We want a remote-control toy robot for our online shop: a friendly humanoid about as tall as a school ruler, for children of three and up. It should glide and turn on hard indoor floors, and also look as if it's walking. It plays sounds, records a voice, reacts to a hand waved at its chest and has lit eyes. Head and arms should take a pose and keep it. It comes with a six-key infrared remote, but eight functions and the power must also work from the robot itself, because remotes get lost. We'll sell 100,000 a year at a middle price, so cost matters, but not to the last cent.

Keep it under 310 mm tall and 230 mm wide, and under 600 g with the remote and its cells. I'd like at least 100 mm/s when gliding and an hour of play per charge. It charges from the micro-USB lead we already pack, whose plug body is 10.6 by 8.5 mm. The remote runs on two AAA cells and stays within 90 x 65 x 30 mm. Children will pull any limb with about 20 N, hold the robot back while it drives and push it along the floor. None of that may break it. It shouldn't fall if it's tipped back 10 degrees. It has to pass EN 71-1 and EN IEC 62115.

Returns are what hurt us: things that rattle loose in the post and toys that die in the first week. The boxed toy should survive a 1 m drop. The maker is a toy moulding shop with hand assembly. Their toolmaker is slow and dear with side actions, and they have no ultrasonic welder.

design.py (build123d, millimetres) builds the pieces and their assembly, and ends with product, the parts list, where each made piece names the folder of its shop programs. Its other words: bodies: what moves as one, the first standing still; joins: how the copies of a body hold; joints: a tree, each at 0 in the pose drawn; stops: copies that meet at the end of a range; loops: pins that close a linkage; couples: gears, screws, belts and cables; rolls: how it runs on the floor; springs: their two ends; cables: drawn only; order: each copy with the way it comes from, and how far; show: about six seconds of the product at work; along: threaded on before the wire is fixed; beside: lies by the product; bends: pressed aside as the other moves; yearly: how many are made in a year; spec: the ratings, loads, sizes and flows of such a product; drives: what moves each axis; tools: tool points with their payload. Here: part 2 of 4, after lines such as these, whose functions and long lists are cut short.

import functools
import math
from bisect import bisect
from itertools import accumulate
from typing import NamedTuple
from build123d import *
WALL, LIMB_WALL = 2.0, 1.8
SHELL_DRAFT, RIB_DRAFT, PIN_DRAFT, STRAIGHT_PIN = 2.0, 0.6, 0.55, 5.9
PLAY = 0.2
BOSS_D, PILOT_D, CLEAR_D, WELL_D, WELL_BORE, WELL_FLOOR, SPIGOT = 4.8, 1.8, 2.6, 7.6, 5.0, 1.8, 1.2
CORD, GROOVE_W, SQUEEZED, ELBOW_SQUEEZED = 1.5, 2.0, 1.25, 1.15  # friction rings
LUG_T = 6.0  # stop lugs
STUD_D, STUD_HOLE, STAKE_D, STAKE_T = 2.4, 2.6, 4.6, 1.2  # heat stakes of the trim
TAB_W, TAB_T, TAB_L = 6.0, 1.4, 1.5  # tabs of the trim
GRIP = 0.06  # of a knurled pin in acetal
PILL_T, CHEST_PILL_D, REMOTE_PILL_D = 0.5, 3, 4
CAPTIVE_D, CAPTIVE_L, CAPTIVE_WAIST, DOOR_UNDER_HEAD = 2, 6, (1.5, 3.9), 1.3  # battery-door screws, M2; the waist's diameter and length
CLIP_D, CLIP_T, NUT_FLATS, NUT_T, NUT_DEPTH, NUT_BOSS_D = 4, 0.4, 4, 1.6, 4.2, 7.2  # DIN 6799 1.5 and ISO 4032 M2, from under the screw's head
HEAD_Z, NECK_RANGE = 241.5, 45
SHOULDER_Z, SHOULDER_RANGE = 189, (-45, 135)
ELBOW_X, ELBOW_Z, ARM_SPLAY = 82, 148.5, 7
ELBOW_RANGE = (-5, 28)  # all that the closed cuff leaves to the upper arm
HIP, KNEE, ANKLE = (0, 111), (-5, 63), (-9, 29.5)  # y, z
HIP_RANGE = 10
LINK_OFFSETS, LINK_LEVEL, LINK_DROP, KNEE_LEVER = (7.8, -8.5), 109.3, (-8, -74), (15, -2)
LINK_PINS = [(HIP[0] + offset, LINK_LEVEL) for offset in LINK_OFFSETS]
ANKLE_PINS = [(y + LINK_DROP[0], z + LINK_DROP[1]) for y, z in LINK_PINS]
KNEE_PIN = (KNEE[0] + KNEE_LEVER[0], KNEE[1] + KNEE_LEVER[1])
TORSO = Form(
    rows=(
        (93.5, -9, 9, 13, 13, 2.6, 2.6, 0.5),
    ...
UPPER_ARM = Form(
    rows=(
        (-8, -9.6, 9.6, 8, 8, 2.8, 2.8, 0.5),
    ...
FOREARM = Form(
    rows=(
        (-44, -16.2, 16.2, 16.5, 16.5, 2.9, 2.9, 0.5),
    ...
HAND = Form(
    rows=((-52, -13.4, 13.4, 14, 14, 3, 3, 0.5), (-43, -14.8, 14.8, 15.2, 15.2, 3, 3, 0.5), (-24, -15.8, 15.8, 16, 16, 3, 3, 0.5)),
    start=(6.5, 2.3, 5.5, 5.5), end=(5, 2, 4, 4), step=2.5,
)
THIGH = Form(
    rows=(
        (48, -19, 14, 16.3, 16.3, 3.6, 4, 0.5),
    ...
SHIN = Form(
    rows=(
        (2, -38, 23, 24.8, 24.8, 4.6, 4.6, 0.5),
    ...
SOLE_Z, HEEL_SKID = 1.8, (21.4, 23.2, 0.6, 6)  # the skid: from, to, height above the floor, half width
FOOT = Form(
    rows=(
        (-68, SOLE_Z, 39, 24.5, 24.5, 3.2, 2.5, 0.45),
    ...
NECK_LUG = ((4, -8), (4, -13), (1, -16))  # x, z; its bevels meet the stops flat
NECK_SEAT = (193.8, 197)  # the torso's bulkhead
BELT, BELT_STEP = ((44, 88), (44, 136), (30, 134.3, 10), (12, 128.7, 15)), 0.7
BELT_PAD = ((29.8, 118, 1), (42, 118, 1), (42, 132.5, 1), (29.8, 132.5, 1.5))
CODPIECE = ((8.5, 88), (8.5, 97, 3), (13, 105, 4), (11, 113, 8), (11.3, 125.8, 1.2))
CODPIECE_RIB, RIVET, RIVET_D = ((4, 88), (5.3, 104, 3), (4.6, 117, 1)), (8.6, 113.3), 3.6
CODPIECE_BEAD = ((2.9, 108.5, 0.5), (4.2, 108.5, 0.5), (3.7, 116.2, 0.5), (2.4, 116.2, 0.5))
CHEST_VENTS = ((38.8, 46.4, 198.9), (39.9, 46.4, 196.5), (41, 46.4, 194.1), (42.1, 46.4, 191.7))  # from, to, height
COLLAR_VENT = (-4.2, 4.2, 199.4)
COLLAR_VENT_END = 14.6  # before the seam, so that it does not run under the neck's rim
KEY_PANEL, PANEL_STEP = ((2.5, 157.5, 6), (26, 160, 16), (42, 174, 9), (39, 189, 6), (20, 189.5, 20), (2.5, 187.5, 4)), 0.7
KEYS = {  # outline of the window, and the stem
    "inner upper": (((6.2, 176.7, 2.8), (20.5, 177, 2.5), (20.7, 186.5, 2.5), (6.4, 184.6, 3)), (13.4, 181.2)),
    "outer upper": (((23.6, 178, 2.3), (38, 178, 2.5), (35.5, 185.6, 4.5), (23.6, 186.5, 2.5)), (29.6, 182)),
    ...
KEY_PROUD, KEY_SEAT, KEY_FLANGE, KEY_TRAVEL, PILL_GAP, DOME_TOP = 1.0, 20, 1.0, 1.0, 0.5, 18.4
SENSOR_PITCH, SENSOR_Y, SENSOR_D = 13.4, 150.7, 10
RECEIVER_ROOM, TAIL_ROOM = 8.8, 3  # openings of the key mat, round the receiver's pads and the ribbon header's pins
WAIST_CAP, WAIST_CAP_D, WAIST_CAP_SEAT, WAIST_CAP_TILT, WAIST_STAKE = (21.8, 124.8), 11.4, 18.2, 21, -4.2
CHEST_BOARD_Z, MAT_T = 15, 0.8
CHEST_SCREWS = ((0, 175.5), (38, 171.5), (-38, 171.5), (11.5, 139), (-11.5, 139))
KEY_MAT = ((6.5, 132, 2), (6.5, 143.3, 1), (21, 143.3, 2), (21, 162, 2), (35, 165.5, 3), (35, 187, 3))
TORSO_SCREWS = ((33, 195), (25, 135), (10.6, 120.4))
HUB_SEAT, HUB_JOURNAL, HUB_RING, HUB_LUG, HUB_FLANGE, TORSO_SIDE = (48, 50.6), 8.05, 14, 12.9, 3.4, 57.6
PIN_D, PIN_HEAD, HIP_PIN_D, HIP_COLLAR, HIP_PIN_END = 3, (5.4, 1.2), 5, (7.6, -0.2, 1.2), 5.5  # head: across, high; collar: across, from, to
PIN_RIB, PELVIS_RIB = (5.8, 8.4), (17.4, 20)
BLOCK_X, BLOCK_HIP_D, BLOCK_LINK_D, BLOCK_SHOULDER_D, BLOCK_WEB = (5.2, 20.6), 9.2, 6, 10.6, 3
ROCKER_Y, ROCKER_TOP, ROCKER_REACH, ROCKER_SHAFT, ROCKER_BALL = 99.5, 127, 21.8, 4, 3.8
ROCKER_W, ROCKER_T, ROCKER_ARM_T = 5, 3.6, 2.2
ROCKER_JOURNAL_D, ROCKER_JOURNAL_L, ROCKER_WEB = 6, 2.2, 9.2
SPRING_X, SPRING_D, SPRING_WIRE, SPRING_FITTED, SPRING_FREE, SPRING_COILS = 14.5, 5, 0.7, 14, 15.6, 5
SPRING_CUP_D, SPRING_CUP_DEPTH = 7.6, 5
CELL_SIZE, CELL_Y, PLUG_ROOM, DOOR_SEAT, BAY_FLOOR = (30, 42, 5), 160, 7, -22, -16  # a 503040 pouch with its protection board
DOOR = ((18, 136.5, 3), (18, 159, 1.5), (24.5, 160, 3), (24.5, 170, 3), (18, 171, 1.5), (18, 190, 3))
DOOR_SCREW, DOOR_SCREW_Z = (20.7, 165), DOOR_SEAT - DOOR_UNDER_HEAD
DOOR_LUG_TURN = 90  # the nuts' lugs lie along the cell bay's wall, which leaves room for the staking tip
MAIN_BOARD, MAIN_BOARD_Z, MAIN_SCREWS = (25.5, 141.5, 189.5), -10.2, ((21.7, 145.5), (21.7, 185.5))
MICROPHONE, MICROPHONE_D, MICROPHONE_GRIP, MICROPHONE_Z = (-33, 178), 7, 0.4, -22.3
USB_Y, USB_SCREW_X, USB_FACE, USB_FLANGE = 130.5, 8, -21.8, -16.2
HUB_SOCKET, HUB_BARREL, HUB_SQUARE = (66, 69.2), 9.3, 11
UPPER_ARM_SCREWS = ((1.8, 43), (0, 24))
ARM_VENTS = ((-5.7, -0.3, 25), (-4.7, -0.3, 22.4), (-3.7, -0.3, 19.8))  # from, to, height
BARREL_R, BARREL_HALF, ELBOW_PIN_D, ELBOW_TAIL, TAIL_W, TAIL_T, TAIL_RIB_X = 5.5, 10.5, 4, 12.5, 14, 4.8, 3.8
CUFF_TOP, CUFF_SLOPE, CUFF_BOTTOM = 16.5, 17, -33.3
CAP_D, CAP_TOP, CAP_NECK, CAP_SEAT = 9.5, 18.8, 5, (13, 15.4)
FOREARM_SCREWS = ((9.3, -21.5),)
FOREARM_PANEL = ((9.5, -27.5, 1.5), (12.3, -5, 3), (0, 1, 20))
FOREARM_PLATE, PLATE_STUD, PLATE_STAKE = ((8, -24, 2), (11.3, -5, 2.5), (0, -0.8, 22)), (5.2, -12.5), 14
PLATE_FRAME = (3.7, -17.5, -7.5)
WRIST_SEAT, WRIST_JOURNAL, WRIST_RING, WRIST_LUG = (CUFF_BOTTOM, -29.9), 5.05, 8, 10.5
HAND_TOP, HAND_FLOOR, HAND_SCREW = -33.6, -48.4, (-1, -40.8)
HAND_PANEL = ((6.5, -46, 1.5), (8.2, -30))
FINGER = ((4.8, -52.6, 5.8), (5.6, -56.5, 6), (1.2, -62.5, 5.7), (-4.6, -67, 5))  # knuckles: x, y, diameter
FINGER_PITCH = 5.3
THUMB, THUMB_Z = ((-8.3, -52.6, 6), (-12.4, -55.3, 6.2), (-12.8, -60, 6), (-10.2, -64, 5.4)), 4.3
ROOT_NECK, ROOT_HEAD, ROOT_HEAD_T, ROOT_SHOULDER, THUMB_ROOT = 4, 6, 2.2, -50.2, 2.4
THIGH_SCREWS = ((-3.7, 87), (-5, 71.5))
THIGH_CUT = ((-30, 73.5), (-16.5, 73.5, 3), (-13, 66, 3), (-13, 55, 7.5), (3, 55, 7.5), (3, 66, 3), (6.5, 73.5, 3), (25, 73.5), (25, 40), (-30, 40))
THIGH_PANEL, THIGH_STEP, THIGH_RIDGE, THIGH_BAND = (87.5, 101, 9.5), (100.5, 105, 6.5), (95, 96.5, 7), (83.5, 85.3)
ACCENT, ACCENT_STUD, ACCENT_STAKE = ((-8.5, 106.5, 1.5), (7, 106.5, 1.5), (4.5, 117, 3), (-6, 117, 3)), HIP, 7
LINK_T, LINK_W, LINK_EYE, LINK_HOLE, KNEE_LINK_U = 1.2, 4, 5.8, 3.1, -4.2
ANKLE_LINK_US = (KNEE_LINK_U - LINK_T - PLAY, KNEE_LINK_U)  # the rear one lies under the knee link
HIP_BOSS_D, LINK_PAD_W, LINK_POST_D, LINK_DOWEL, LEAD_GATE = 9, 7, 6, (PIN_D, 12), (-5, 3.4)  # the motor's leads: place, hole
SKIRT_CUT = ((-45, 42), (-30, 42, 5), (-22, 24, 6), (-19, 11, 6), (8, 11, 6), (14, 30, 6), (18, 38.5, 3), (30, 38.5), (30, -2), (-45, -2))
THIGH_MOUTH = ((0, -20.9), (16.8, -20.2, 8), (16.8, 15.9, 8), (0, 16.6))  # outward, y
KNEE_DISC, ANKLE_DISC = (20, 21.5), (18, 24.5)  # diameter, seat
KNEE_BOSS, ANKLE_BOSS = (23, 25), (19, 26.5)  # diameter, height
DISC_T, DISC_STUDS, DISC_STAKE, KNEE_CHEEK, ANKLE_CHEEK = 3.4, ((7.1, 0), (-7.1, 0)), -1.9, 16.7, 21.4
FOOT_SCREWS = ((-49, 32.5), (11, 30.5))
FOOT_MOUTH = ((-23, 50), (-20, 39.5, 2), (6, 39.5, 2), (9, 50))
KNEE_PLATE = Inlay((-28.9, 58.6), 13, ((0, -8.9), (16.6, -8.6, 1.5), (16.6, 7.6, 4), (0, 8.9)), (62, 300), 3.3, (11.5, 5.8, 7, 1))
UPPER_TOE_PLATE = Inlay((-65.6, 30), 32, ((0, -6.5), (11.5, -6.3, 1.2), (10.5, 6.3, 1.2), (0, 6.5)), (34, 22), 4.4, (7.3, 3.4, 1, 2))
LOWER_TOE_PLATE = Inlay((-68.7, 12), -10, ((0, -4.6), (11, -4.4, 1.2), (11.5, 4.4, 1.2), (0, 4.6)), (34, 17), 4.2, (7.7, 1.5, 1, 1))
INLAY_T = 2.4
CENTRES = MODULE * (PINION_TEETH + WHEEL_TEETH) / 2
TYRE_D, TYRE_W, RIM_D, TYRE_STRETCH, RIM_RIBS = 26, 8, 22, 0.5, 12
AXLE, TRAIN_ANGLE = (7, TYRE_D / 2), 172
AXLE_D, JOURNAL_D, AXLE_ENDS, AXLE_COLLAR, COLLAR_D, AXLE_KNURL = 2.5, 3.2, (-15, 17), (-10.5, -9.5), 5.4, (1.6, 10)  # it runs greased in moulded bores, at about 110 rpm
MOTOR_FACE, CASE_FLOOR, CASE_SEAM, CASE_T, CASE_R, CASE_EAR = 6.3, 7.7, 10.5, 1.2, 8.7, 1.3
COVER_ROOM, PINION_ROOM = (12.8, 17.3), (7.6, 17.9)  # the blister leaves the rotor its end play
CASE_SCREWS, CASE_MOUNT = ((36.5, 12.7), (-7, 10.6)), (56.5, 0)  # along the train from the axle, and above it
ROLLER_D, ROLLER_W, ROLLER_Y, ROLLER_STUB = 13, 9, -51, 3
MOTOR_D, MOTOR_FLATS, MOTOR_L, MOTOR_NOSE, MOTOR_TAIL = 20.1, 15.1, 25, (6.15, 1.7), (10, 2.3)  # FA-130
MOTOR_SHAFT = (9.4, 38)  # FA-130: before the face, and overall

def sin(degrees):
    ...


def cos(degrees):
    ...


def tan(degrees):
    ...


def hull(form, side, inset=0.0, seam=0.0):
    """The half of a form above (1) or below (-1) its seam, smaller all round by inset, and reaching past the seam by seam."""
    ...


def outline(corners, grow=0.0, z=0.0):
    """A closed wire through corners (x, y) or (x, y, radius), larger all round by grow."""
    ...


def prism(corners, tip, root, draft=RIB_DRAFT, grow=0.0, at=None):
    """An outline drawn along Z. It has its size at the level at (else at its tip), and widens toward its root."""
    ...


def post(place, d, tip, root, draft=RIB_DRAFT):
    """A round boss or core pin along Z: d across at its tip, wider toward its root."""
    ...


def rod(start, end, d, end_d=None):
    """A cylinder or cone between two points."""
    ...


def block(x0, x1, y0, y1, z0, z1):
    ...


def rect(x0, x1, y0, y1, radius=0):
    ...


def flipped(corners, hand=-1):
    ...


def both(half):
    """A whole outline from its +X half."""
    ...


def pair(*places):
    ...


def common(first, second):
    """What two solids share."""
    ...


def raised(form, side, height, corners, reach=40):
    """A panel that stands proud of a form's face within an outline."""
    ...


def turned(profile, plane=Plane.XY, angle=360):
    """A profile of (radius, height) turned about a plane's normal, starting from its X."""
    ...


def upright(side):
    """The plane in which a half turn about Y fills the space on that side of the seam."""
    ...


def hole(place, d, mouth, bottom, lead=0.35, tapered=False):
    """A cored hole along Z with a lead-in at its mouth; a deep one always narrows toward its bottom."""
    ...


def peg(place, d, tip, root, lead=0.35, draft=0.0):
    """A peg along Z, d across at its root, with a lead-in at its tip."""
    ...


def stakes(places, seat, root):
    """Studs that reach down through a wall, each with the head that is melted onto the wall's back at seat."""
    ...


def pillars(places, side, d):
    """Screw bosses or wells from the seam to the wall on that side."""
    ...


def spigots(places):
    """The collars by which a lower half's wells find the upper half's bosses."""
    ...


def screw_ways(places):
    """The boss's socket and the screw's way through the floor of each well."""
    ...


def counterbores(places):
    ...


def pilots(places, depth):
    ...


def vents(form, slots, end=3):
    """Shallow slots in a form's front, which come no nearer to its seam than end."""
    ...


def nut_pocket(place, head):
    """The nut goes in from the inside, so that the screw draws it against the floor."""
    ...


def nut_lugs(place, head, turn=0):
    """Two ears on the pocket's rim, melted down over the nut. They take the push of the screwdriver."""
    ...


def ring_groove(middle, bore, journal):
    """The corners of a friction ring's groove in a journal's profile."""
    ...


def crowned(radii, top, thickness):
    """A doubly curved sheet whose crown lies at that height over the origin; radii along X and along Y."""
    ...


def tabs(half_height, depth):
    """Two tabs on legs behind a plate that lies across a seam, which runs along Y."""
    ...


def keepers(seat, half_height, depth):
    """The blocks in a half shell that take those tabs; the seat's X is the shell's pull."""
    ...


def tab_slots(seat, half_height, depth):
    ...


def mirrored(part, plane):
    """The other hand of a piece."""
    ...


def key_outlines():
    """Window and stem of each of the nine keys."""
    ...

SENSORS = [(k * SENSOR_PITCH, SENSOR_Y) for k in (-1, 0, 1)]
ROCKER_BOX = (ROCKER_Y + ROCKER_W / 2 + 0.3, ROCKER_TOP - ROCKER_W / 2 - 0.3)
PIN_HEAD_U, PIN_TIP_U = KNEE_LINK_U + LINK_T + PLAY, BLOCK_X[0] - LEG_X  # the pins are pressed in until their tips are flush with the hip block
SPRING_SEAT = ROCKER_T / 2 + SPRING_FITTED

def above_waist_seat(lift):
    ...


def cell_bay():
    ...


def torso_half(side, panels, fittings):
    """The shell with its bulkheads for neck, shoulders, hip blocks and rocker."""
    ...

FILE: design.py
@functools.cache
def make_torso_front():
    panels = [
        raised(TORSO, 1, BELT_STEP, both(BELT)),
        [raised(TORSO, 1, 2 * BELT_STEP, shape) for shape in (both(CODPIECE), BELT_PAD, flipped(BELT_PAD))],
        [raised(TORSO, 1, 3 * BELT_STEP, both(CODPIECE_RIB)), *(common(hull(TORSO, 1, -3 * BELT_STEP), post(place, RIVET_D, 30, 10, 1.5)) for place in pair(RIVET))],
        [raised(TORSO, 1, height, flipped(shape, hand)) for height, shape in ((PANEL_STEP, KEY_PANEL), (3 * BELT_STEP + 0.4, CODPIECE_BEAD)) for hand in (1, -1)],
    ]
    spring_cups = pair((SPRING_X, ROCKER_TOP))  # the centring springs stand in these while the torso is open
    fittings = [
        *(post(place, SPRING_CUP_D, SPRING_SEAT - SPRING_CUP_DEPTH, 40, 1) for place in spring_cups),
        *(prism(shape, KEY_SEAT, 40, grow=1.7) for shape, _ in key_outlines().values()),
        *(post(place, SENSOR_D + 3.8, KEY_SEAT, 40) for place in SENSORS),
        *(post(place, BOSS_D, CHEST_BOARD_Z, 40) for place in CHEST_SCREWS),
        *(post(place, STAKE_D + 1, WAIST_CAP_SEAT + WAIST_STAKE, 40) for place in pair(WAIST_CAP)),
        # the shoulder hubs' lugs stop on these
        *(prism(rect(hand * (HUB_SEAT[0] - HUB_FLANGE), hand * (HUB_SEAT[0] + 0.5), SHOULDER_Z + way * (HUB_LUG - 2.2), SHOULDER_Z + way * (HUB_LUG + 0.3)), LUG_T / 2, 40) for hand in (1, -1) for way in (1, -1)),
    ]
    with BuildPart() as shell:
        add(torso_half(1, panels, fittings))
        add(vents(TORSO, [COLLAR_VENT], COLLAR_VENT_END), mode=Mode.SUBTRACT)
        add(vents(TORSO, [(hand * x0, hand * x1, y) for x0, x1, y in CHEST_VENTS for hand in (1, -1)]), mode=Mode.SUBTRACT)
        bores = [
            *(hole(place, SPRING_D + 0.4, SPRING_SEAT - SPRING_CUP_DEPTH, SPRING_SEAT, 0.5, tapered=True) for place in spring_cups),
            *(post(place, 3.3, SPRING_SEAT + 3, SPRING_SEAT - 1, 1) for place in spring_cups),
            *(hole(place, PILOT_D, 0, depth) for places, depth in zip(TORSO_SCREWS, (16, 13, 15.5)) for place in pair(places)),
            *(hole(place, PILOT_D, CHEST_BOARD_Z, CHEST_BOARD_Z + depth) for place, depth in zip(CHEST_SCREWS, (11, 5.4, 5.4, 6, 6))),
        ]
        add(bores, mode=Mode.SUBTRACT)
    return shell.part


@functools.cache
def make_torso_rear():
    neck_stop = NECK_LUG[-1][0] * cos(NECK_RANGE) - NECK_LUG[-1][1] * sin(NECK_RANGE)
    usb_posts = pair((USB_SCREW_X, USB_Y))
    panels = [raised(TORSO, -1, BELT_STEP, both(BELT)), [raised(TORSO, -1, 2 * BELT_STEP, flipped(BELT_PAD, hand)) for hand in (1, -1)]]
    fittings = [
        prism(both(DOOR), DOOR_SEAT + 1.8, -40, grow=1.6),
        prism(cell_bay(), BAY_FLOOR + 1.6, -40, grow=1.6),
        prism(rect(-7, 7, ROCKER_BOX[1] - 0.5, USB_Y + 6.5, 1), USB_FACE + 1.6, -40),
        *(post(place, NUT_BOSS_D, DOOR_SCREW_Z + CAPTIVE_L + 0.1, -40) for place in pair(DOOR_SCREW)),
        *(post(place, BOSS_D, MAIN_BOARD_Z, -40) for place in pair(*MAIN_SCREWS)),
        *(post(place, BOSS_D, USB_FLANGE, -40) for place in usb_posts),
        post(MICROPHONE, MICROPHONE_D + 2.6, MICROPHONE_Z + 3.6, -40),
        *(prism(rect(hand * neck_stop, hand * (neck_stop + 2.4), NECK_SEAT[0] - 2, NECK_SEAT[0] + 0.5), -6, -40, at=-11) for hand in (1, -1)),
    ]
    with BuildPart() as shell:
        add(torso_half(-1, panels, fittings))
        add(spigots(pair(*TORSO_SCREWS[:2])))
        add(screw_ways(pair(*TORSO_SCREWS)), mode=Mode.SUBTRACT)
        bores = [
            *(nut_pocket(place, DOOR_SCREW_Z) for place in pair(DOOR_SCREW)),
            *(hole(place, PILOT_D, MAIN_BOARD_Z, MAIN_BOARD_Z - 10) for place in pair(*MAIN_SCREWS)),
            *(hole(place, PILOT_D, USB_FLANGE, USB_FLANGE - 5.7) for place in usb_posts),
            hole(MICROPHONE, MICROPHONE_D - MICROPHONE_GRIP, MICROPHONE_Z + 3.6, MICROPHONE_Z),
        ]
        add(bores, mode=Mode.SUBTRACT)
        add([lug for place in pair(DOOR_SCREW) for lug in nut_lugs(place, DOOR_SCREW_Z, DOOR_LUG_TURN)])
    return shell.part


@functools.cache
def make_cell_door():
    with BuildPart() as door:
        add(hull(TORSO, -1))
        add(prism(both(DOOR), -40, DOOR_SEAT, 1, at=DOOR_SEAT), mode=Mode.INTERSECT)
        with Locations(Plane.XY.offset(DOOR_SCREW_Z - 3).reverse()):
            with Locations(*[(x, -y) for x, y in pair(DOOR_SCREW)]):
                CounterBoreHole(CAPTIVE_D / 2 + 0.1, WELL_BORE / 2, 3, depth=6)
    return door.part


@functools.cache
def chest_key(name):
    """A hollow key whose face follows the chest; its flange lies behind the window and its stem on a dome of the mat."""
    shape, stem = KEYS[name]
    top = KEY_PROUD + (0 if name == "power" else PANEL_STEP)
    with BuildPart() as key:
        add(common(hull(TORSO, 1, -top), prism(shape, 40, KEY_SEAT - 0.5, grow=-PLAY, at=KEY_SEAT)))
        add(prism(shape, KEY_SEAT, KEY_SEAT - KEY_FLANGE, 0, grow=0.9))
        with BuildPart(mode=Mode.SUBTRACT):
            add(common(hull(TORSO, 1, 1.4 - top), prism(shape, 40, KEY_SEAT - 2, grow=-PLAY - 1.1, at=KEY_SEAT)))
            add(post(stem, 2.2, DOME_TOP - 1, 40), mode=Mode.SUBTRACT)
        add(post(stem, 2.0, DOME_TOP, KEY_SEAT))
    return key.part


def make_left_inner_upper_key():
    return chest_key("inner upper")


def make_left_outer_upper_key():
    return chest_key("outer upper")


def make_left_inner_lower_key():
    return chest_key("inner lower")


def make_left_outer_lower_key():
    return chest_key("outer lower")


def make_right_inner_upper_key():
    return mirrored(chest_key("inner upper"), Plane.YZ)


def make_right_outer_upper_key():
    return mirrored(chest_key("outer upper"), Plane.YZ)


def make_right_inner_lower_key():
    return mirrored(chest_key("inner lower"), Plane.YZ)


def make_right_outer_lower_key():
    return mirrored(chest_key("outer lower"), Plane.YZ)


def make_power_key():
    return chest_key("power")


def dome_room(place, base, grow=0.0):
    """The hollow under a dome: the carbon pill hangs in it, and meets the board before the key's travel ends."""
    radius, seat = CHEST_PILL_D / 2, PILL_GAP + PILL_T + grow
    profile = [(0, -0.1), (3.2 + grow, -0.1), (3.2 + grow, MAT_T - 0.2), (1.9 + grow, 2 + grow), (radius + 0.05, 2 + grow), (radius, seat), (0, seat)]
    return turned(profile, Plane((*place, base)))


@functools.cache
def make_key_mat():
    stems, height = [stem for _, stem in key_outlines().values()], DOME_TOP - CHEST_BOARD_Z
    with BuildPart() as mat:
        with BuildSketch(Plane.XY.offset(CHEST_BOARD_Z)):
            add(Face(outline(both(KEY_MAT))))
            with Locations(*SENSORS[::2]):
                Circle(SENSOR_D / 2 + PLAY, mode=Mode.SUBTRACT)
            with Locations(SENSORS[1]):
                Circle(RECEIVER_ROOM / 2, mode=Mode.SUBTRACT)
            with Locations(RIBBON_CHEST[:2]):
                SlotCenterToCenter(PLUG_PITCH * (RIBBON_WAYS - 1), TAIL_ROOM, RIBBON_CHEST[2], mode=Mode.SUBTRACT)
            with Locations(CHEST_SCREWS[0]):
                Circle(BOSS_D / 2 + 0.1, mode=Mode.SUBTRACT)
        extrude(amount=MAT_T)
        add([turned([(0, 0.3), (3.8, 0.3), (3.8, MAT_T), (2.2, 2.5), (2, height), (0, height)], Plane((*stem, CHEST_BOARD_Z))) for stem in stems])
        add([dome_room(stem, CHEST_BOARD_Z) for stem in stems], mode=Mode.SUBTRACT)
    return mat.part


@functools.cache
def make_sensor_bezel():
    """Three black funnels on one plate keep the emitters' light from the receiver. The outer two stand on the chest board, the middle one on the mat."""
    plate = KEY_SEAT - 1.2
    with BuildPart() as bezel:
        add([post(place, SENSOR_D - 0.25, 32, KEY_SEAT - 0.5) for place in SENSORS])
        add(hull(TORSO, 1), mode=Mode.INTERSECT)
        with BuildSketch(Plane.XY.offset(plate)):
            with Locations((0, SENSOR_Y)):
                SlotCenterToCenter(2 * SENSOR_PITCH, SENSOR_D + 2)
        extrude(amount=KEY_SEAT - plate)
        add([post(place, SENSOR_D - 0.2, CHEST_BOARD_Z + (0 if place[0] else MAT_T), plate + 0.1, 1) for place in SENSORS])
        for place in SENSORS:
            bore = 3.1 if place[0] else 3.7
            add(turned([(0, CHEST_BOARD_Z - 1), (bore + 0.1, CHEST_BOARD_Z - 1), (bore, KEY_SEAT - 0.6), (bore + 0.05, KEY_SEAT + 1.5), (3.95, 28.5), (0, 28.5)], Plane((*place, 0))), mode=Mode.SUBTRACT)
    return bezel.part


@functools.cache
def make_waist_cap():
    """A round cap that leans with the belt; its stud is staked inside the torso."""
    with BuildPart() as cap:
        add(post((0, 0), WAIST_CAP_D, 8, -4, 0))
        add(above_waist_seat(0), mode=Mode.INTERSECT)
        add(Rot(0, WAIST_CAP_TILT, 0) * turned([(0, -1), (9, -1), (9, 1.2), (5.6, 1.9), (4.6, 2.5), (3.8, 2.5), (3, 2), (2.4, 2), (1.7, 2.7), (0, 2.9)]), mode=Mode.INTERSECT)
        add(stakes([(0, 0)], WAIST_STAKE, 0.9))
    return cap.part


@functools.cache
def make_rocker():
    """Its lower arms end in balls that lie in the thighs, and bend if both legs are forced the same way. Two centring springs press on its upper bar. The shaft is Y; a web between its journals stiffens it against twist."""
    half, edge = ROCKER_T / 2, ROCKER_W / 2
    low, high = ROCKER_Y + edge + ROCKER_JOURNAL_L, ROCKER_TOP - edge - ROCKER_JOURNAL_L
    with BuildPart() as rocker:
        extrude(Face(outline(both([(12, ROCKER_Y - edge, 2), (19.3, ROCKER_Y - 1.4, 0.5), (19.3, ROCKER_Y + edge, 0.5)]))), amount=ROCKER_ARM_T / 2, both=True)
        with BuildSketch():
            with Locations((0, ROCKER_TOP)):
                RectangleRounded(2 * SPRING_X + SPRING_D, ROCKER_W, 1.5)
            with Locations((0, (low + high) / 2)):
                RectangleRounded(ROCKER_WEB, high - low, 1)
        extrude(amount=half, both=True)
        add(rod((0, ROCKER_Y - 2, 0), (0, ROCKER_TOP, 0), ROCKER_SHAFT))
        add([rod((0, y, 0), (0, y + way * ROCKER_JOURNAL_L, 0), ROCKER_JOURNAL_D) for y, way in ((low, -1), (high, 1))])
        add([rod((hand * 17.5, ROCKER_Y, 0), (hand * ROCKER_REACH, ROCKER_Y, 0), 2.6) for hand in (1, -1)])
        with Locations(*pair((ROCKER_REACH, ROCKER_Y))):
            Sphere(ROCKER_BALL / 2)
        add([peg(place, SPRING_D - 2 * (SPRING_WIRE + PLAY), half + 3, 0, 0.8) for place in pair((SPRING_X, ROCKER_TOP))])
    return rocker.part


@functools.cache
def make_hip_block():
    """Three tubes on a web take a leg's hip pin and link pins, so that the leg is laid into the torso as one piece. X and Y are the leg's; Z = 0 is its middle."""
    end, shoulder = (BLOCK_X[1] - BLOCK_X[0]) / 2, (PELVIS_RIB[0] - PIN_RIB[1]) / 2 - 0.15
    tubes = ((HIP, BLOCK_HIP_D, HIP_PIN_D), *((place, BLOCK_LINK_D, PIN_D) for place in LINK_PINS))
    web = rect(LINK_PINS[1][0] + 2, LINK_PINS[0][0] - 2, LINK_LEVEL - BLOCK_WEB / 2 + 0.5, LINK_LEVEL + BLOCK_WEB / 2 + 0.5)
    with BuildPart() as carrier:
        add([*(post(place, d - 0.04, end, 0, PIN_DRAFT) for place, d, _ in tubes), post(HIP, BLOCK_SHOULDER_D, shoulder, 0), prism(web, end - 0.4, 0)])
        add([post(place, bore - GRIP, end, 0, 0) for place, _, bore in tubes], mode=Mode.SUBTRACT)
        add([post(place, bore - GRIP, end - 0.3, end + 0.1, 45) for place, _, bore in tubes], mode=Mode.SUBTRACT)
        mirror(about=Plane.XY)
    return carrier.part


def hip_pin_profile():
    """Its collar lies between the bosses of the thigh's halves. Z is outward from the leg's seam."""
    radius, (across, low, high) = HIP_PIN_D / 2, HIP_COLLAR
    return [(0, PIN_TIP_U), (radius - 0.4, PIN_TIP_U), (radius, PIN_TIP_U + 0.4), (radius, low), (across / 2, low), (across / 2, high), (radius, high), (radius, HIP_PIN_END - 0.4), (radius - 0.4, HIP_PIN_END), (0, HIP_PIN_END)]


def link_pin_profile():
    radius, rim, top = PIN_D / 2, PIN_HEAD[0] / 2, PIN_HEAD_U + PIN_HEAD[1]
    return [(0, PIN_TIP_U), (radius - 0.3, PIN_TIP_U), (radius, PIN_TIP_U + 0.3), (radius, PIN_HEAD_U), (rim, PIN_HEAD_U), (rim, top - 0.3), (rim - 0.3, top), (0, top)]


def headed(profile):
    with BuildPart() as pin:
        with BuildSketch(Plane.XZ):
            Polygon(*profile, align=None)
        revolve(axis=Axis.Z)
    return pin.part


@functools.cache
def make_hip_pin():
    return headed(hip_pin_profile())


@functools.cache
def make_link_pin():
    return headed(link_pin_profile())


def coil(outer, wire, length):
    with BuildPart() as spring:
        with BuildSketch():
            Circle(outer / 2)
            Circle(outer / 2 - wire, mode=Mode.SUBTRACT)
        extrude(amount=length)
    return spring.part


def make_centring_spring():
    return coil(SPRING_D, SPRING_WIRE, SPRING_FITTED)


# ================================================================ arm (the left one; X points away from the body)
HUB_IN_ARM = Rot(0, 0, -ARM_SPLAY) * Pos(-ELBOW_X, SHOULDER_Z - ELBOW_Z, 0)


def hub_bore(grow=0.0):
    wide, narrow = HUB_RING / 2 - 1.5 + grow, HUB_SQUARE / 2 - 2 + grow
    mouth, bottom = HUB_SEAT[0] - HUB_FLANGE - 1, HUB_SOCKET[1] + 3
    return turned([(0, mouth), (wide, mouth), (wide - 0.3, HUB_SOCKET[0] - 2.6), (narrow, HUB_SOCKET[0] - 2), (narrow - 0.1, bottom), (0, bottom)])


@functools.cache
def make_shoulder_hub():
    """Z is the shoulder's axis. From the inside: flange with stop lug, journal with ring groove, barrel, square neck, flange."""
    inner, outer = HUB_SEAT[0] - PLAY, HUB_SOCKET[1] + 0.15
    with BuildPart() as hub:
        with BuildSketch(Plane.XZ):
            Polygon(
                (0, inner - HUB_FLANGE - 0.5), (HUB_JOURNAL + 2.2, inner - HUB_FLANGE), (HUB_JOURNAL + 2.2, inner - 0.1), (HUB_JOURNAL, inner),
                *ring_groove(sum(HUB_SEAT) / 2, HUB_RING, HUB_JOURNAL), (HUB_JOURNAL, TORSO_SIDE), (HUB_JOURNAL + 0.5, TORSO_SIDE + 0.05),
                (HUB_BARREL, TORSO_SIDE + 5), (HUB_BARREL, HUB_SOCKET[0] - 0.4), (4.5, HUB_SOCKET[0] - 0.1), (4.5, outer - 0.05),
                (8, outer + 0.15), (8, outer + 2), (0, outer + 2.4), align=None,
            )
        revolve(axis=Axis.Z)
        with BuildSketch(Plane.XY.offset(HUB_SOCKET[0] - 0.5)):
            RectangleRounded(HUB_SQUARE, HUB_SQUARE, 0.6, rotation=45)
        extrude(amount=HUB_SOCKET[1] - HUB_SOCKET[0] + 1.2)
        add(block(HUB_JOURNAL, HUB_LUG, -LUG_T / 2, LUG_T / 2, inner - HUB_FLANGE + 0.05, inner - 0.15))
        add(hub_bore(), mode=Mode.SUBTRACT)
    return hub.part


def upper_arm_cuts(side):
    socket = HUB_IN_ARM * turned([(0, 56), (HUB_BARREL + PLAY, 56), (HUB_BARREL + PLAY, HUB_SOCKET[0] - 0.15), (0, HUB_SOCKET[0] + 0.2)], Plane.YZ)
    bores = rod((-BARREL_HALF - 1, 0, 0), (BARREL_HALF + 1, 0, 0), ELBOW_PIN_D + PLAY)
    return counterbores(UPPER_ARM_SCREWS) if side < 0 else [], [socket, bores]


def upper_arm_half(side):
    square = HUB_SQUARE / 2 + 0.08
    barrel = [(0, -BARREL_HALF), (BARREL_R - 1.8, -BARREL_HALF), (BARREL_R, -BARREL_HALF + 0.1), (BARREL_R, BARREL_HALF - 0.1), (BARREL_R - 1.8, BARREL_HALF), (0, BARREL_HALF)]
    with BuildPart() as shell:
        add(hull(UPPER_ARM, side))
        add(turned(barrel, Plane((0, 0, 0), x_dir=(0, side, 0), z_dir=(1, 0, 0)), 180))
        add(block(-TAIL_W / 2, TAIL_W / 2, -ELBOW_TAIL, -4, 0, side * TAIL_T / 2))  # the tail meets the forearm's stops
        ribs = (TAIL_RIB_X, -TAIL_RIB_X)  # they brace it outside and inside
        add([Solid.make_loft([outline(rect(x - half, x + half, y, -3), z=side * z) for half, y, z in ((0.95, 0.2 - ELBOW_TAIL, 2.3), (0.8, -4, 5.7))], ruled=True) for x in ribs])
        with BuildPart(mode=Mode.SUBTRACT):
            add(hull(UPPER_ARM, side, LIMB_WALL, 0.5))
            add(HUB_IN_ARM * prism(rect(HUB_SOCKET[0] - 8, HUB_SOCKET[1] - 0.1, -11, 25), -side, 20 * side, 0.5), mode=Mode.SUBTRACT)
            add([prism(rect(x - 0.6, x + 0.6, -9, 7), -side, 12 * side) for x in ribs], mode=Mode.SUBTRACT)
            add(pillars(UPPER_ARM_SCREWS, side, BOSS_D if side > 0 else WELL_D), mode=Mode.SUBTRACT)
        for cuts in filter(None, upper_arm_cuts(side)):
            add(cuts, mode=Mode.SUBTRACT)
        add(HUB_IN_ARM * prism(rect(HUB_SOCKET[0] - 1, HUB_SOCKET[1] + 1, -square, square), side * square, -side), mode=Mode.SUBTRACT)
        if side > 0:
            add([hole(place, PILOT_D, 0, depth) for place, depth in zip(UPPER_ARM_SCREWS, (9.5, 7.2))], mode=Mode.SUBTRACT)
            add(vents(UPPER_ARM, ARM_VENTS), mode=Mode.SUBTRACT)
        else:
            add(spigots(UPPER_ARM_SCREWS))
            add(screw_ways(UPPER_ARM_SCREWS), mode=Mode.SUBTRACT)
    return shell.part


@functools.cache
def make_left_upper_arm_front():
    return upper_arm_half(1)


@functools.cache
def make_left_upper_arm_rear():
    return upper_arm_half(-1)


def make_right_upper_arm_front():
    return mirrored(make_left_upper_arm_front(), Plane.YZ)


def make_right_upper_arm_rear():
    return mirrored(make_left_upper_arm_rear(), Plane.YZ)


@functools.cache
def make_elbow_cap():
    """Z is the elbow's axis: pivot pin, flange that squeezes the friction ring, square neck, head."""
    ring = BARREL_HALF + ELBOW_SQUEEZED
    with BuildPart() as cap:
        with BuildSketch(Plane.XZ):
            Polygon(
                (0, BARREL_HALF - 4), (ELBOW_PIN_D / 2 - 0.4, BARREL_HALF - 4), (ELBOW_PIN_D / 2, BARREL_HALF - 3.6), (ELBOW_PIN_D / 2, ring - 0.03), (3.7, ring + 0.05), (3.7, CAP_SEAT[0] - 0.1),
                (2, CAP_SEAT[0] - 0.02), (2, CAP_SEAT[1] + 0.05), (CAP_D / 2, CAP_SEAT[1] + 0.2), (CAP_D / 2, CAP_TOP - 1.5), (CAP_D / 2 - 0.8, CAP_TOP - 0.7), (2.6, CAP_TOP - 0.6), (2.2, CAP_TOP - 0.1), (0, CAP_TOP), align=None,
            )
        revolve(axis=Axis.Z)
        with BuildSketch(Plane.XY.offset(CAP_SEAT[0] - 0.3)):
            RectangleRounded(CAP_NECK - 0.5, CAP_NECK - 0.5, 0.5)
        extrude(amount=CAP_SEAT[1] - CAP_SEAT[0] + 0.7)
    return cap.part


def forearm_cuts(side):
    mouth = Pos(0, CUFF_TOP, 0) * Rot(CUFF_SLOPE, 0, 0) * block(-25, 25, 0, 30, -30, 30)
    square = CAP_NECK / 2 - 0.17
    core = [rod((0, WRIST_SEAT[0] - 2, 0), (0, WRIST_SEAT[1] + 1, 0), WRIST_RING + 2 * SQUEEZED), *(prism(rect(hand * 12, hand * 18, -square, square), side * square, -side) for hand in (1, -1))]
    if side > 0:
        return [mouth, *(post(place, STUD_HOLE, PLATE_STAKE - 0.2, 22, 0) for place in pair(PLATE_STUD))], core
    return counterbores(pair(*FOREARM_SCREWS)), [mouth, *core]


def forearm_half(side):
    """One pair of halves serves both arms."""
    tail = Rot(ELBOW_RANGE[side < 0], 0, 0) * block(-5, 5, -30, 0, -20 * side, side * TAIL_T / 2)  # the upper arm's, at the end of its swing
    ribs = [
        prism(rect(-25, 25, -50, WRIST_SEAT[1] - 0.1), -side, 25 * side, 0.5),
        prism(rect(-0.9, 0.9, -ELBOW_TAIL - 4, -ELBOW_TAIL + 4), 0, 25 * side).cut(tail),
        *(prism(rect(hand * CAP_SEAT[0], hand * 25, -4.5, 4.5), -side, 25 * side, 0.5, at=3 * side) for hand in (1, -1)),
    ]
    if side > 0:
        ribs += [post(place, STAKE_D + 0.8, PLATE_STAKE, 25) for place in pair(PLATE_STUD)]
    else:  # the wrist's lug stops on these
        ribs += [prism(rect(hand * (WRIST_LUG - 2), hand * WRIST_LUG, WRIST_SEAT[1] - 1, WRIST_SEAT[1] + 1.8), -LUG_T / 2, -25) for hand in (1, -1)]
    with BuildPart() as shell:
        add(hull(FOREARM, side))
        if side > 0:
            add(raised(FOREARM, 1, PANEL_STEP, both(FOREARM_PANEL)))
        add(prism(rect(-25, 25, -60, CUFF_BOTTOM), -side, 25 * side, 1, at=0), mode=Mode.SUBTRACT)
        with BuildPart(mode=Mode.SUBTRACT):
            add(hull(FOREARM, side, LIMB_WALL - 0.2, 0.5))
            add(ribs, mode=Mode.SUBTRACT)
            add(pillars(pair(*FOREARM_SCREWS), side, BOSS_D if side > 0 else WELL_D), mode=Mode.SUBTRACT)
        for cuts in forearm_cuts(side):
            add(cuts, mode=Mode.SUBTRACT)
        if side > 0:
            add(pilots(pair(*FOREARM_SCREWS), 13), mode=Mode.SUBTRACT)
        else:
            add(spigots(pair(*FOREARM_SCREWS)))
            add(screw_ways(pair(*FOREARM_SCREWS)), mode=Mode.SUBTRACT)
    return shell.part


@functools.cache
def make_forearm_front():
    return forearm_half(1)


@functools.cache
def make_forearm_rear():
    return forearm_half(-1)


@functools.cache
def make_forearm_plate():
    half, low, high = PLATE_FRAME
    back, face = PANEL_STEP + 0.05, PANEL_STEP + 1.3
    with BuildPart() as plate:
        add(common(hull(FOREARM, 1, -face), prism(both(FOREARM_PLATE), 25, 10, 3, at=17)))
        with BuildPart():  # raised frame
            with BuildSketch(Plane.XY.offset(15)):
                with Locations((0, (low + high) / 2)):
                    RectangleRounded(2 * half, high - low, 1)
                    RectangleRounded(2 * half - 1.8, high - low - 1.8, 0.4, mode=Mode.SUBTRACT)
            extrude(amount=8)
            add(hull(FOREARM, 1, -face - 0.4), mode=Mode.INTERSECT)
        add(hull(FOREARM, 1, -back), mode=Mode.SUBTRACT)
        add(stakes(pair(PLATE_STUD), PLATE_STAKE, 18))
    return plate.part


def digit_root(x, grow=0.0):
    """The T by which fingers or thumb hang in the floor of the hand."""
    neck, head = ROOT_NECK / 2 + grow, ROOT_HEAD / 2 + grow
    half = [(neck, FINGER[0][1]), (neck, HAND_FLOOR + 0.15 - grow), (head, HAND_FLOOR + 0.15 - grow), (head, HAND_FLOOR + ROOT_HEAD_T + grow)]
    return [(x + u, v) for u, v in both(half)]


FINGERS_HALF = FINGER_PITCH + FINGER[0][2] / 2


def hand_cuts(side):
    core = []
    for (x, _, d), reach in ((FINGER[0], FINGERS_HALF + 0.4), (THUMB[0], THUMB_Z + 3.5)):
        if x > 0 or side > 0:
            pocket = prism(rect(x - d / 2 - 0.6, x + d / 2 + 0.6, -58, ROOT_SHOULDER + 0.1), side * reach, -side)
            core.append(pocket.fuse(prism(digit_root(x, 0.1), side * (reach - 1.1), -side)))
    return counterbores([HAND_SCREW]) if side < 0 else [], core


def wrist_bore(side, grow=0.0):
    return turned([(0, HAND_TOP - 3), (2.3 + grow, HAND_TOP - 3), (2.3 + grow, WRIST_SEAT[1] + 4), (0, WRIST_SEAT[1] + 4)], upright(side), 180)

def hand_half(side):
    low, high = WRIST_SEAT
    flange = WRIST_JOURNAL + 2.5
    neck = [(0, HAND_TOP - 1), (WRIST_JOURNAL, HAND_TOP - 1), *ring_groove((low + high) / 2, WRIST_RING, WRIST_JOURNAL), (WRIST_JOURNAL, high + PLAY), (flange, high + 0.3), (flange, high + 1.7), (0, high + 2.1)]
    with BuildPart() as shell:
        add(hull(HAND, side))
        if side > 0:
            add(raised(HAND, 1, PANEL_STEP, both(HAND_PANEL)))
        add(prism(rect(-25, 25, HAND_TOP, 0), -side, 25 * side, 1, at=0), mode=Mode.SUBTRACT)
        add(turned(neck, upright(side), 180))
        if side > 0:
            add(block(-LUG_T / 2, LUG_T / 2, high + 0.35, high + 1.65, WRIST_JOURNAL, WRIST_LUG))
        with BuildPart(mode=Mode.SUBTRACT):
            add(hull(HAND, side, LIMB_WALL, 0.5))
            add(prism(rect(-25, 25, HAND_FLOOR, HAND_TOP - LIMB_WALL), 25 * side, -side, at=0), mode=Mode.INTERSECT)
            add(wrist_bore(side))
            add(pillars([HAND_SCREW], side, BOSS_D if side > 0 else WELL_D), mode=Mode.SUBTRACT)
        for cuts in filter(None, hand_cuts(side)):
            add(cuts, mode=Mode.SUBTRACT)
        if side > 0:
            add(pilots([HAND_SCREW], 13), mode=Mode.SUBTRACT)
        else:
            tongue = rect(THUMB[0][0] - ROOT_NECK / 2 + 0.1, THUMB[0][0] + ROOT_NECK / 2 - 0.1, ROOT_SHOULDER + 0.2, HAND_FLOOR - 0.15)  # it keeps the thumb in its slot
            add([*spigots([HAND_SCREW]), prism(tongue, THUMB_Z - THUMB_ROOT - 0.1, -0.5)])
            add(screw_ways([HAND_SCREW]), mode=Mode.SUBTRACT)
    return shell.part


@functools.cache
def make_left_hand_front():
    return hand_half(1)


@functools.cache
def make_left_hand_rear():
    return hand_half(-1)


def make_right_hand_front():
    return mirrored(make_left_hand_front(), Plane.YZ)


def make_right_hand_rear():
    return mirrored(make_left_hand_rear(), Plane.YZ)


def digits(knuckles, places, half_width):
    """Jointed fingers side by side along Z, on one root."""
    with BuildPart() as claw:
        for z in places:
            add([rod((*a[:2], z), (*b[:2], z), a[2] - 0.5, b[2] - 0.5) for a, b in zip(knuckles, knuckles[1:])])
            for x, y, d in knuckles:
                with Locations((x, y, z)):
                    Sphere(d / 2, rotation=(0, 90, 0))
        add(block(-20, 20, ROOT_SHOULDER, -40, -20, 20), mode=Mode.SUBTRACT)
        with BuildSketch():
            Polygon(*digit_root(knuckles[0][0]), align=None)
        extrude(amount=half_width, both=True)
    return claw.part


@functools.cache
def make_fingers():
    return digits(FINGER, (-FINGER_PITCH, 0, FINGER_PITCH), FINGERS_HALF - 0.9)


@functools.cache
def make_thumb():
    return digits(THUMB, (0,), THUMB_ROOT)


# ================================================================ leg (the left one; X is the robot's y, Y its z, and Z points outward)
ROLLER = (ROLLER_Y, ROLLER_D / 2)


def on_train(along, above=0.0):
    """A place in the gearbox, from the axle toward the motor."""
    return (AXLE[0] + along * cos(TRAIN_ANGLE) + above * sin(TRAIN_ANGLE), AXLE[1] + along * sin(TRAIN_ANGLE) - above * cos(TRAIN_ANGLE))


MOTOR, GEAR_AXES = on_train(4 * CENTRES), [on_train(k * CENTRES) for k in (3, 2, 1)]
MOTOR_REST, SHAFT_END = MOTOR_FACE - MOTOR_L - MOTOR_TAIL[1] - 0.1, MOTOR_FACE + MOTOR_SHAFT[0]


def inlay_seat(inlay, side=1):
    return Location(Plane((*inlay.centre, 0), x_dir=(0, 0, side), z_dir=(-cos(inlay.tilt), sin(inlay.tilt), 0)))


def inlay_window(inlay, side):
    """The notch that takes a plate, and the slots for its tabs."""
    window = inlay_seat(inlay, -1) * prism(both(inlay.half), 4, -inlay.tab - TAB_T - 1.5, 0, grow=0.15)
    return [window, *tab_slots(inlay_seat(inlay, side), inlay.half[-1][1], inlay.tab)]


def inlay_keepers(inlay, side):
    return keepers(inlay_seat(inlay, side), inlay.half[-1][1], inlay.tab)


def inlay_plate(inlay):
    half_width, half_height, across, along = inlay.frame
    bar = 0.9
    pitch = ((2 * half_width - bar) / across, (2 * half_height - bar) / along)
    with BuildPart() as plate:
        add(crowned(inlay.radii, 0, INLAY_T))
        add(prism(both(inlay.half), 2, -10, 0), mode=Mode.INTERSECT)
        with BuildPart():  # raised frame and bars
            with BuildSketch(Plane.XY.offset(-6)):
                RectangleRounded(2 * half_width, 2 * half_height, 1)
                with GridLocations(*pitch, across, along):
                    RectangleRounded(pitch[0] - bar, pitch[1] - bar, 0.4, mode=Mode.SUBTRACT)
            extrude(amount=8)
            add(crowned(inlay.radii, 0.4, 1), mode=Mode.INTERSECT)
        add(tabs(inlay.half[-1][1], inlay.tab))
    return plate.part


@functools.cache
def make_knee_plate():
    return inlay_plate(KNEE_PLATE)


@functools.cache
def make_upper_toe_plate():
    return inlay_plate(UPPER_TOE_PLATE)


@functools.cache
def make_lower_toe_plate():
    return inlay_plate(LOWER_TOE_PLATE)


def post_face(link_u, side):
    return link_u - PLAY if side < 0 else link_u + LINK_T + PLAY


def link_post(place, link_u, side):
    """A link's lower pivot is a steel dowel, which stands in one of these on each half."""
    return post(place, LINK_POST_D, post_face(link_u, side), 30 * side, 1.2)


def dowel_seat(place, link_u, side, bottom):
    """The bore narrows to the dowel's size at a step, on which its end stops; beyond it the post is cored."""
    step = link_u + LINK_T / 2 + side * (LINK_DOWEL[1] / 2 + 0.1)
    return [hole(place, LINK_DOWEL[0] + 0.1, post_face(link_u, side), step, 0.3, tapered=True), hole(place, LINK_DOWEL[0] - 0.6, step - 0.5 * side, bottom * side, 0.05, tapered=True)]


def reaching(solid, side):
    """What of a post stands across the seam."""
    return common(solid, block(-80, 40, 0, 130, 0.3 * side, -30 * side))


def hip_slot(pin, width, face, draft):
    """An arc about the hip, from a face of the thigh's pad out through its wall. A link pin meets its ends at the ends of the stride."""
    radius, middle = math.dist(HIP, pin), math.degrees(math.atan2(pin[1] - HIP[1], pin[0] - HIP[0]))
    swing = HIP_RANGE - math.degrees(PLAY / radius)
    sections = []
    for depth in (0, 10):
        with BuildSketch(Plane.XY.offset(face - depth), mode=Mode.PRIVATE) as section:
            with BuildLine(mode=Mode.PRIVATE) as path:
                CenterArc(HIP, radius, middle - swing, 2 * swing)
            SlotArc(path.line.edge(), width + 2 * depth * tan(draft))
        sections.append(section.sketch.face().outer_wire())
    return Solid.make_loft(sections, ruled=True)


def hip_bore(side):
    if side > 0:  # the accent's stud is staked at its bottom
        return hole(HIP, HIP_PIN_D + PLAY, HIP_COLLAR[2] + PLAY, ACCENT_STAKE)
    return hole(HIP, HIP_PIN_D + 2 * PLAY, HIP_COLLAR[1] - PLAY, -12)


def thigh_cuts(side):
    cavity = [prism(THIGH_CUT, -side, 25 * side, 1, at=0), post(KNEE, WELL_D + 0.4, 10 * side, 25 * side, 0)]
    if side > 0:
        cavity.append(post(ACCENT_STUD, STUD_HOLE, ACCENT_STAKE - 0.2, 15, 0))
    else:
        ball = ROCKER_BALL / 2 + 0.1
        cavity += [*counterbores(THIGH_SCREWS), prism(rect(-ball, ball, ROCKER_Y - 2.6, ROCKER_Y + 2.6, 1), -7, -16, 0)]
        cavity += [hip_slot(pin, PIN_D + 2 * PLAY, u - PLAY + 0.05, RIB_DRAFT) for pin, u in zip(LINK_PINS, ANKLE_LINK_US)]
    y, d = LEAD_GATE  # the motor's leads are laid into this notch before the thigh is closed
    return cavity, [rod((y, 116.5, 0), (y, 125, 0), d)]


def thigh_half(side):
    with BuildPart() as shell:
        add(hull(THIGH, side))
        add(common(hull(THIGH, side, -0.5), prism(rect(-30, 30, *THIGH_BAND), 25 * side, -side, at=16 * side)))
        for height, (low, high, half) in ((0.5, THIGH_PANEL), (0.3, THIGH_STEP), (1.1, THIGH_RIDGE)):
            add(common(hull(THIGH, side, -height), prism(rect(-30, -8, low, high), half * side, -side, 2)))
        with BuildPart(mode=Mode.SUBTRACT):
            add(hull(THIGH, side, LIMB_WALL, 0.5))
            add(pillars(THIGH_SCREWS, side, BOSS_D if side > 0 else WELL_D), mode=Mode.SUBTRACT)
            add(post(HIP, HIP_BOSS_D, HIP_COLLAR[2] + PLAY if side > 0 else HIP_COLLAR[1] - PLAY, 20 * side), mode=Mode.SUBTRACT)
            if side < 0:  # a gusset on the hip's boss, and pads under the links
                add(prism(rect(HIP[0] - 0.8, HIP[0] + 0.8, HIP[1] - 7.4, HIP[1] + 11), -2, -20), mode=Mode.SUBTRACT)
                add([hip_slot(pin, LINK_PAD_W, u - PLAY, RIB_DRAFT) for pin, u in zip(LINK_PINS, ANKLE_LINK_US)], mode=Mode.SUBTRACT)
        for cuts in thigh_cuts(side):
            add(cuts, mode=Mode.SUBTRACT)
        add(hip_bore(side), mode=Mode.SUBTRACT)
        if side > 0:
            add(pilots(THIGH_SCREWS, 12.5), mode=Mode.SUBTRACT)
        else:
            add(spigots(THIGH_SCREWS))
            add(screw_ways(THIGH_SCREWS), mode=Mode.SUBTRACT)
    return shell.part


@functools.cache
def make_left_thigh_outer():
    return thigh_half(1)


@functools.cache
def make_left_thigh_inner():
    return thigh_half(-1)


def make_right_thigh_outer():
    return mirrored(make_left_thigh_outer(), Plane.XY)


def make_right_thigh_inner():
    return mirrored(make_left_thigh_inner(), Plane.XY)


@functools.cache
def make_left_thigh_accent():
    with BuildPart() as accent:
        add(common(hull(THIGH, 1, -1.2), prism(ACCENT, 20, 2, 3, at=9)))
        add(hull(THIGH, 1, -0.05), mode=Mode.SUBTRACT)
        add(stakes([ACCENT_STUD], ACCENT_STAKE, 10.9))
    return accent.part


def make_right_thigh_accent():
    return mirrored(make_left_thigh_accent(), Plane.XY)


KNEE_LINK_L, ANKLE_LINK_L = math.dist(LINK_PINS[0], KNEE_PIN), math.hypot(*LINK_DROP)


def link_outline(length):
    """A flat link along Y from its upper eye."""
    eye, waist = LINK_EYE / 2, LINK_W / 2
    end = [(eye, -eye, eye - 0.1), (eye, 1, 2), (waist, 4.5, 4)]
    return both([*end, *((x, length - y, radius) for x, y, radius in reversed(end))])


def link(length):
    with BuildPart() as bar:
        with BuildSketch():
            add(Face(outline(link_outline(length))))
            with Locations((0, 0), (0, length)):
                Circle(LINK_HOLE / 2, mode=Mode.SUBTRACT)
        extrude(amount=LINK_T / 2, both=True)
    return bar.part


@functools.cache
def make_knee_link():
    return link(KNEE_LINK_L)


@functools.cache
def make_ankle_link():
    return link(ANKLE_LINK_L)


DISCS = ((KNEE, KNEE_DISC), (ANKLE, ANKLE_DISC))


def disc_stakes():
    """Where the discs' studs come through the shin, and the level of the seats for their heads."""
    return [((y + u, z + v), seat + DISC_STAKE) for (y, z), (_, seat) in DISCS for u, v in DISC_STUDS]


def shin_cuts(side):
    mouth = Location(Plane((0, 71.5, 0), x_dir=(0, 0, 1), z_dir=(0, 1, 0))) * prism(both(THIGH_MOUTH), 0, 10, 0)
    cavity = [prism(SKIRT_CUT, -side, 35 * side, 1, at=0)]
    if side > 0:
        cavity += [turned([(0, 14.2), (1.2, 14.2), (1.3, seat - 3.3), (1.95, seat - 3.3), (2.1, seat + 1), (0, seat + 1)], Plane((*place, 0), x_dir=(0.6, 0.8, 0), z_dir=(0, 0, 1))) for place, (_, seat) in DISCS]
        cavity += [post(place, STUD_HOLE, seat - 0.2, 30, 0) for place, seat in disc_stakes()]
    else:
        cavity += counterbores([KNEE, ANKLE])
    return cavity, [mouth, *inlay_window(KNEE_PLATE, side)]


def shin_half(side):
    """Its two screw posts are the pivots of knee and ankle."""
    pivots = ((KNEE, KNEE_CHEEK), (ANKLE, ANKLE_CHEEK))
    with BuildPart() as shell:
        add(hull(SHIN, side))
        if side > 0:
            add([post(place, d + 0.6, seat, 16, 12) for place, (d, seat) in DISCS])
        else:
            add([turned([(0, -16), (d / 2, -16), (d / 2 - 0.3, 3 - top), (d / 2 - 1.2, 1 - top), (d / 2 - 3, -top), (0, -top)], Plane((*place, 0))) for place, (d, top) in ((KNEE, KNEE_BOSS), (ANKLE, ANKLE_BOSS))])
        with BuildPart(mode=Mode.SUBTRACT):
            add(hull(SHIN, side, LIMB_WALL, 0.5))
            if side < 0:
                add([post(place, d - 5.5, LIMB_WALL - top, -16, 8) for place, (d, top) in ((KNEE, KNEE_BOSS), (ANKLE, ANKLE_BOSS))])
            add([post(place, 10.4, side * cheek, side * 30, 1) for place, cheek in pivots], mode=Mode.SUBTRACT)
            if side > 0:
                add([*(post(place, WELL_D, cheek - 4, 30, 1) for place, cheek in pivots), *pillars([KNEE, ANKLE], 1, BOSS_D)], mode=Mode.SUBTRACT)
            else:
                add([post(place, WELL_D - 0.35, 1, -30) for place, _ in pivots], mode=Mode.SUBTRACT)
            add([link_post(KNEE_PIN, KNEE_LINK_U, side), *inlay_keepers(KNEE_PLATE, side)], mode=Mode.SUBTRACT)
        for cuts in shin_cuts(side):
            add(cuts, mode=Mode.SUBTRACT)
        if side > 0:
            add(reaching(link_post(KNEE_PIN, KNEE_LINK_U, 1), 1))
            add([*pilots([KNEE, ANKLE], 13), *dowel_seat(KNEE_PIN, KNEE_LINK_U, 1, 17)], mode=Mode.SUBTRACT)
            add([post(place, STAKE_D + 0.4, seat, seat - 5, 1) for place, seat in disc_stakes()], mode=Mode.SUBTRACT)
        else:
            add(spigots([KNEE, ANKLE]))
            add([*screw_ways([KNEE, ANKLE]), *dowel_seat(KNEE_PIN, KNEE_LINK_U, -1, 17)], mode=Mode.SUBTRACT)
    return shell.part


@functools.cache
def make_left_shin_outer():
    return shin_half(1)


@functools.cache
def make_left_shin_inner():
    return shin_half(-1)


def make_right_shin_outer():
    return mirrored(make_left_shin_outer(), Plane.XY)


def make_right_shin_inner():
    return mirrored(make_left_shin_inner(), Plane.XY)


def disc(d):
    """A domed cap with a ring round its centre, and two studs that are staked inside the shin."""
    r = d / 2
    with BuildPart() as cap:
        with BuildSketch(Plane.XZ):
            with BuildLine():
                Polyline((0.45 * r, DISC_T - 0.3), (0.5 * r, DISC_T - 0.8), (0.6 * r, DISC_T - 0.9), (0.65 * r, DISC_T - 0.5))
                RadiusArc((0.65 * r, DISC_T - 0.5), (r, 0.7), 0.7 * r)
                Polyline((r, 0.7), (r, 0), (r - 2, 0), (r - 3.5, 0.9), (0, 1.3), (0, DISC_T))
                RadiusArc((0, DISC_T), (0.45 * r, DISC_T - 0.3), 4 * r)
            make_face()
        revolve(axis=Axis.Z)
        add(stakes(DISC_STUDS, DISC_STAKE, 1.2))
    return cap.part


@functools.cache
def make_knee_disc():
    return disc(KNEE_DISC[0])


@functools.cache
def make_ankle_disc():
    return disc(ANKLE_DISC[0])


def foot_cuts(side):
    cavity = [prism(FOOT_MOUTH, -side, 30 * side, 1, at=0), post(ANKLE, WELL_D + 0.4, 12 * side, 30 * side, 0)]
    windows = [prism(rect(y - half, y + half, -2, 4.6), side * width, -side, 1) for y, half, width in ((AXLE[0], 10.6, TYRE_W / 2 + 2.2), (ROLLER_Y, 6.8, ROLLER_W / 2 + 0.5))]
    if side > 0:  # the gearbox reaches into the sole
        windows.append(prism(rect(AXLE[0] - 13, AXLE[0] + 6, -2, 5), COVER_ROOM[0] + CASE_T + PLAY, -1, 1))
    return cavity + (counterbores(FOOT_SCREWS) if side < 0 else []), [*windows, *inlay_window(UPPER_TOE_PLATE, side), *inlay_window(LOWER_TOE_PLATE, side)]


def foot_half(side):
    """Bearings for axle and roller, a mount for the gearbox, and the ankle links' pivots."""
    mount, roller_face = on_train(*CASE_MOUNT), side * (ROLLER_W / 2 + 0.6)
    axle_face = COVER_ROOM[0] + CASE_T + PLAY if side > 0 else AXLE_COLLAR[0] - PLAY
    mount_post = post(mount, 4.6, CASE_FLOOR + 0.1, 30) if side > 0 else post(mount, 5.2, MOTOR_FACE - 0.1, -30)
    journal, pivots = AXLE_D if side > 0 else JOURNAL_D, list(zip(ANKLE_PINS, ANKLE_LINK_US))
    fittings = [
        post(AXLE, journal + 3, axle_face, 30 * side),
        prism([(ROLLER_Y - 2.8, -2), (ROLLER_Y + 2.8, -2), (ROLLER_Y + 2.8, ROLLER[1] + 2.8, 2.7), (ROLLER_Y - 2.8, ROLLER[1] + 2.8, 2.7)], roller_face, 30 * side),
        mount_post,
        *(link_post(*pivot, side) for pivot in pivots),
    ]
    if side < 0:  # a rest behind the motor, and a web that joins the heel's screw well to the wall
        fittings += [post(MOTOR, 7, MOTOR_REST, -30, 3), post((FOOT_SCREWS[1][0] + 1.2, FOOT_SCREWS[1][1] + 1.8), 6.4, 1, -30)]
    with BuildPart() as shell:
        add(hull(FOOT, side))
        add(prism(rect(*HEEL_SKID[:3], 6.5, 0.7), side * HEEL_SKID[3], 0, at=0))  # the robot leans back on this, and doesn't tip
        with BuildPart(mode=Mode.SUBTRACT):
            add(hull(FOOT, side, LIMB_WALL, 0.5))
            add([*fittings, *pillars(FOOT_SCREWS, side, BOSS_D if side > 0 else WELL_D)], mode=Mode.SUBTRACT)
            add([*inlay_keepers(UPPER_TOE_PLATE, side), *inlay_keepers(LOWER_TOE_PLATE, side)], mode=Mode.SUBTRACT)
        for cuts in foot_cuts(side):
            add(cuts, mode=Mode.SUBTRACT)
        bores = [hole(AXLE, journal + PLAY, axle_face, AXLE_ENDS[side > 0] + 0.3 * side, tapered=side < 0), hole(ROLLER, ROLLER_STUB + PLAY, roller_face, 14 * side)]
        bores += [bore for pivot in pivots for bore in dowel_seat(*pivot, side, 14.5)]
        if side > 0:
            add([*(reaching(link_post(*pivot, 1), 1) for pivot in pivots), peg(mount, PIN_D, MOTOR_FACE - 3, CASE_FLOOR + 1)])
            bores += pilots(FOOT_SCREWS, 12.5)
        else:
            add([*spigots(FOOT_SCREWS), reaching(mount_post, -1)])
            bores += [*screw_ways(FOOT_SCREWS), hole(mount, PIN_D + PLAY, MOTOR_FACE - 0.1, -21, 0.2)]
            bores.append(hole(MOTOR, 3.2, MOTOR_REST, SHAFT_END - MOTOR_SHAFT[1] - 0.4, 0.2))  # the shaft's rear end turns free in the rest
        add(bores, mode=Mode.SUBTRACT)
    return shell.part


@functools.cache
def make_left_foot_outer():
    return foot_half(1)


@functools.cache
def make_left_foot_inner():
    return foot_half(-1)


def make_right_foot_outer():
    return mirrored(make_left_foot_outer(), Plane.XY)


def make_right_foot_inner():
    return mirrored(make_left_foot_inner(), Plane.XY)
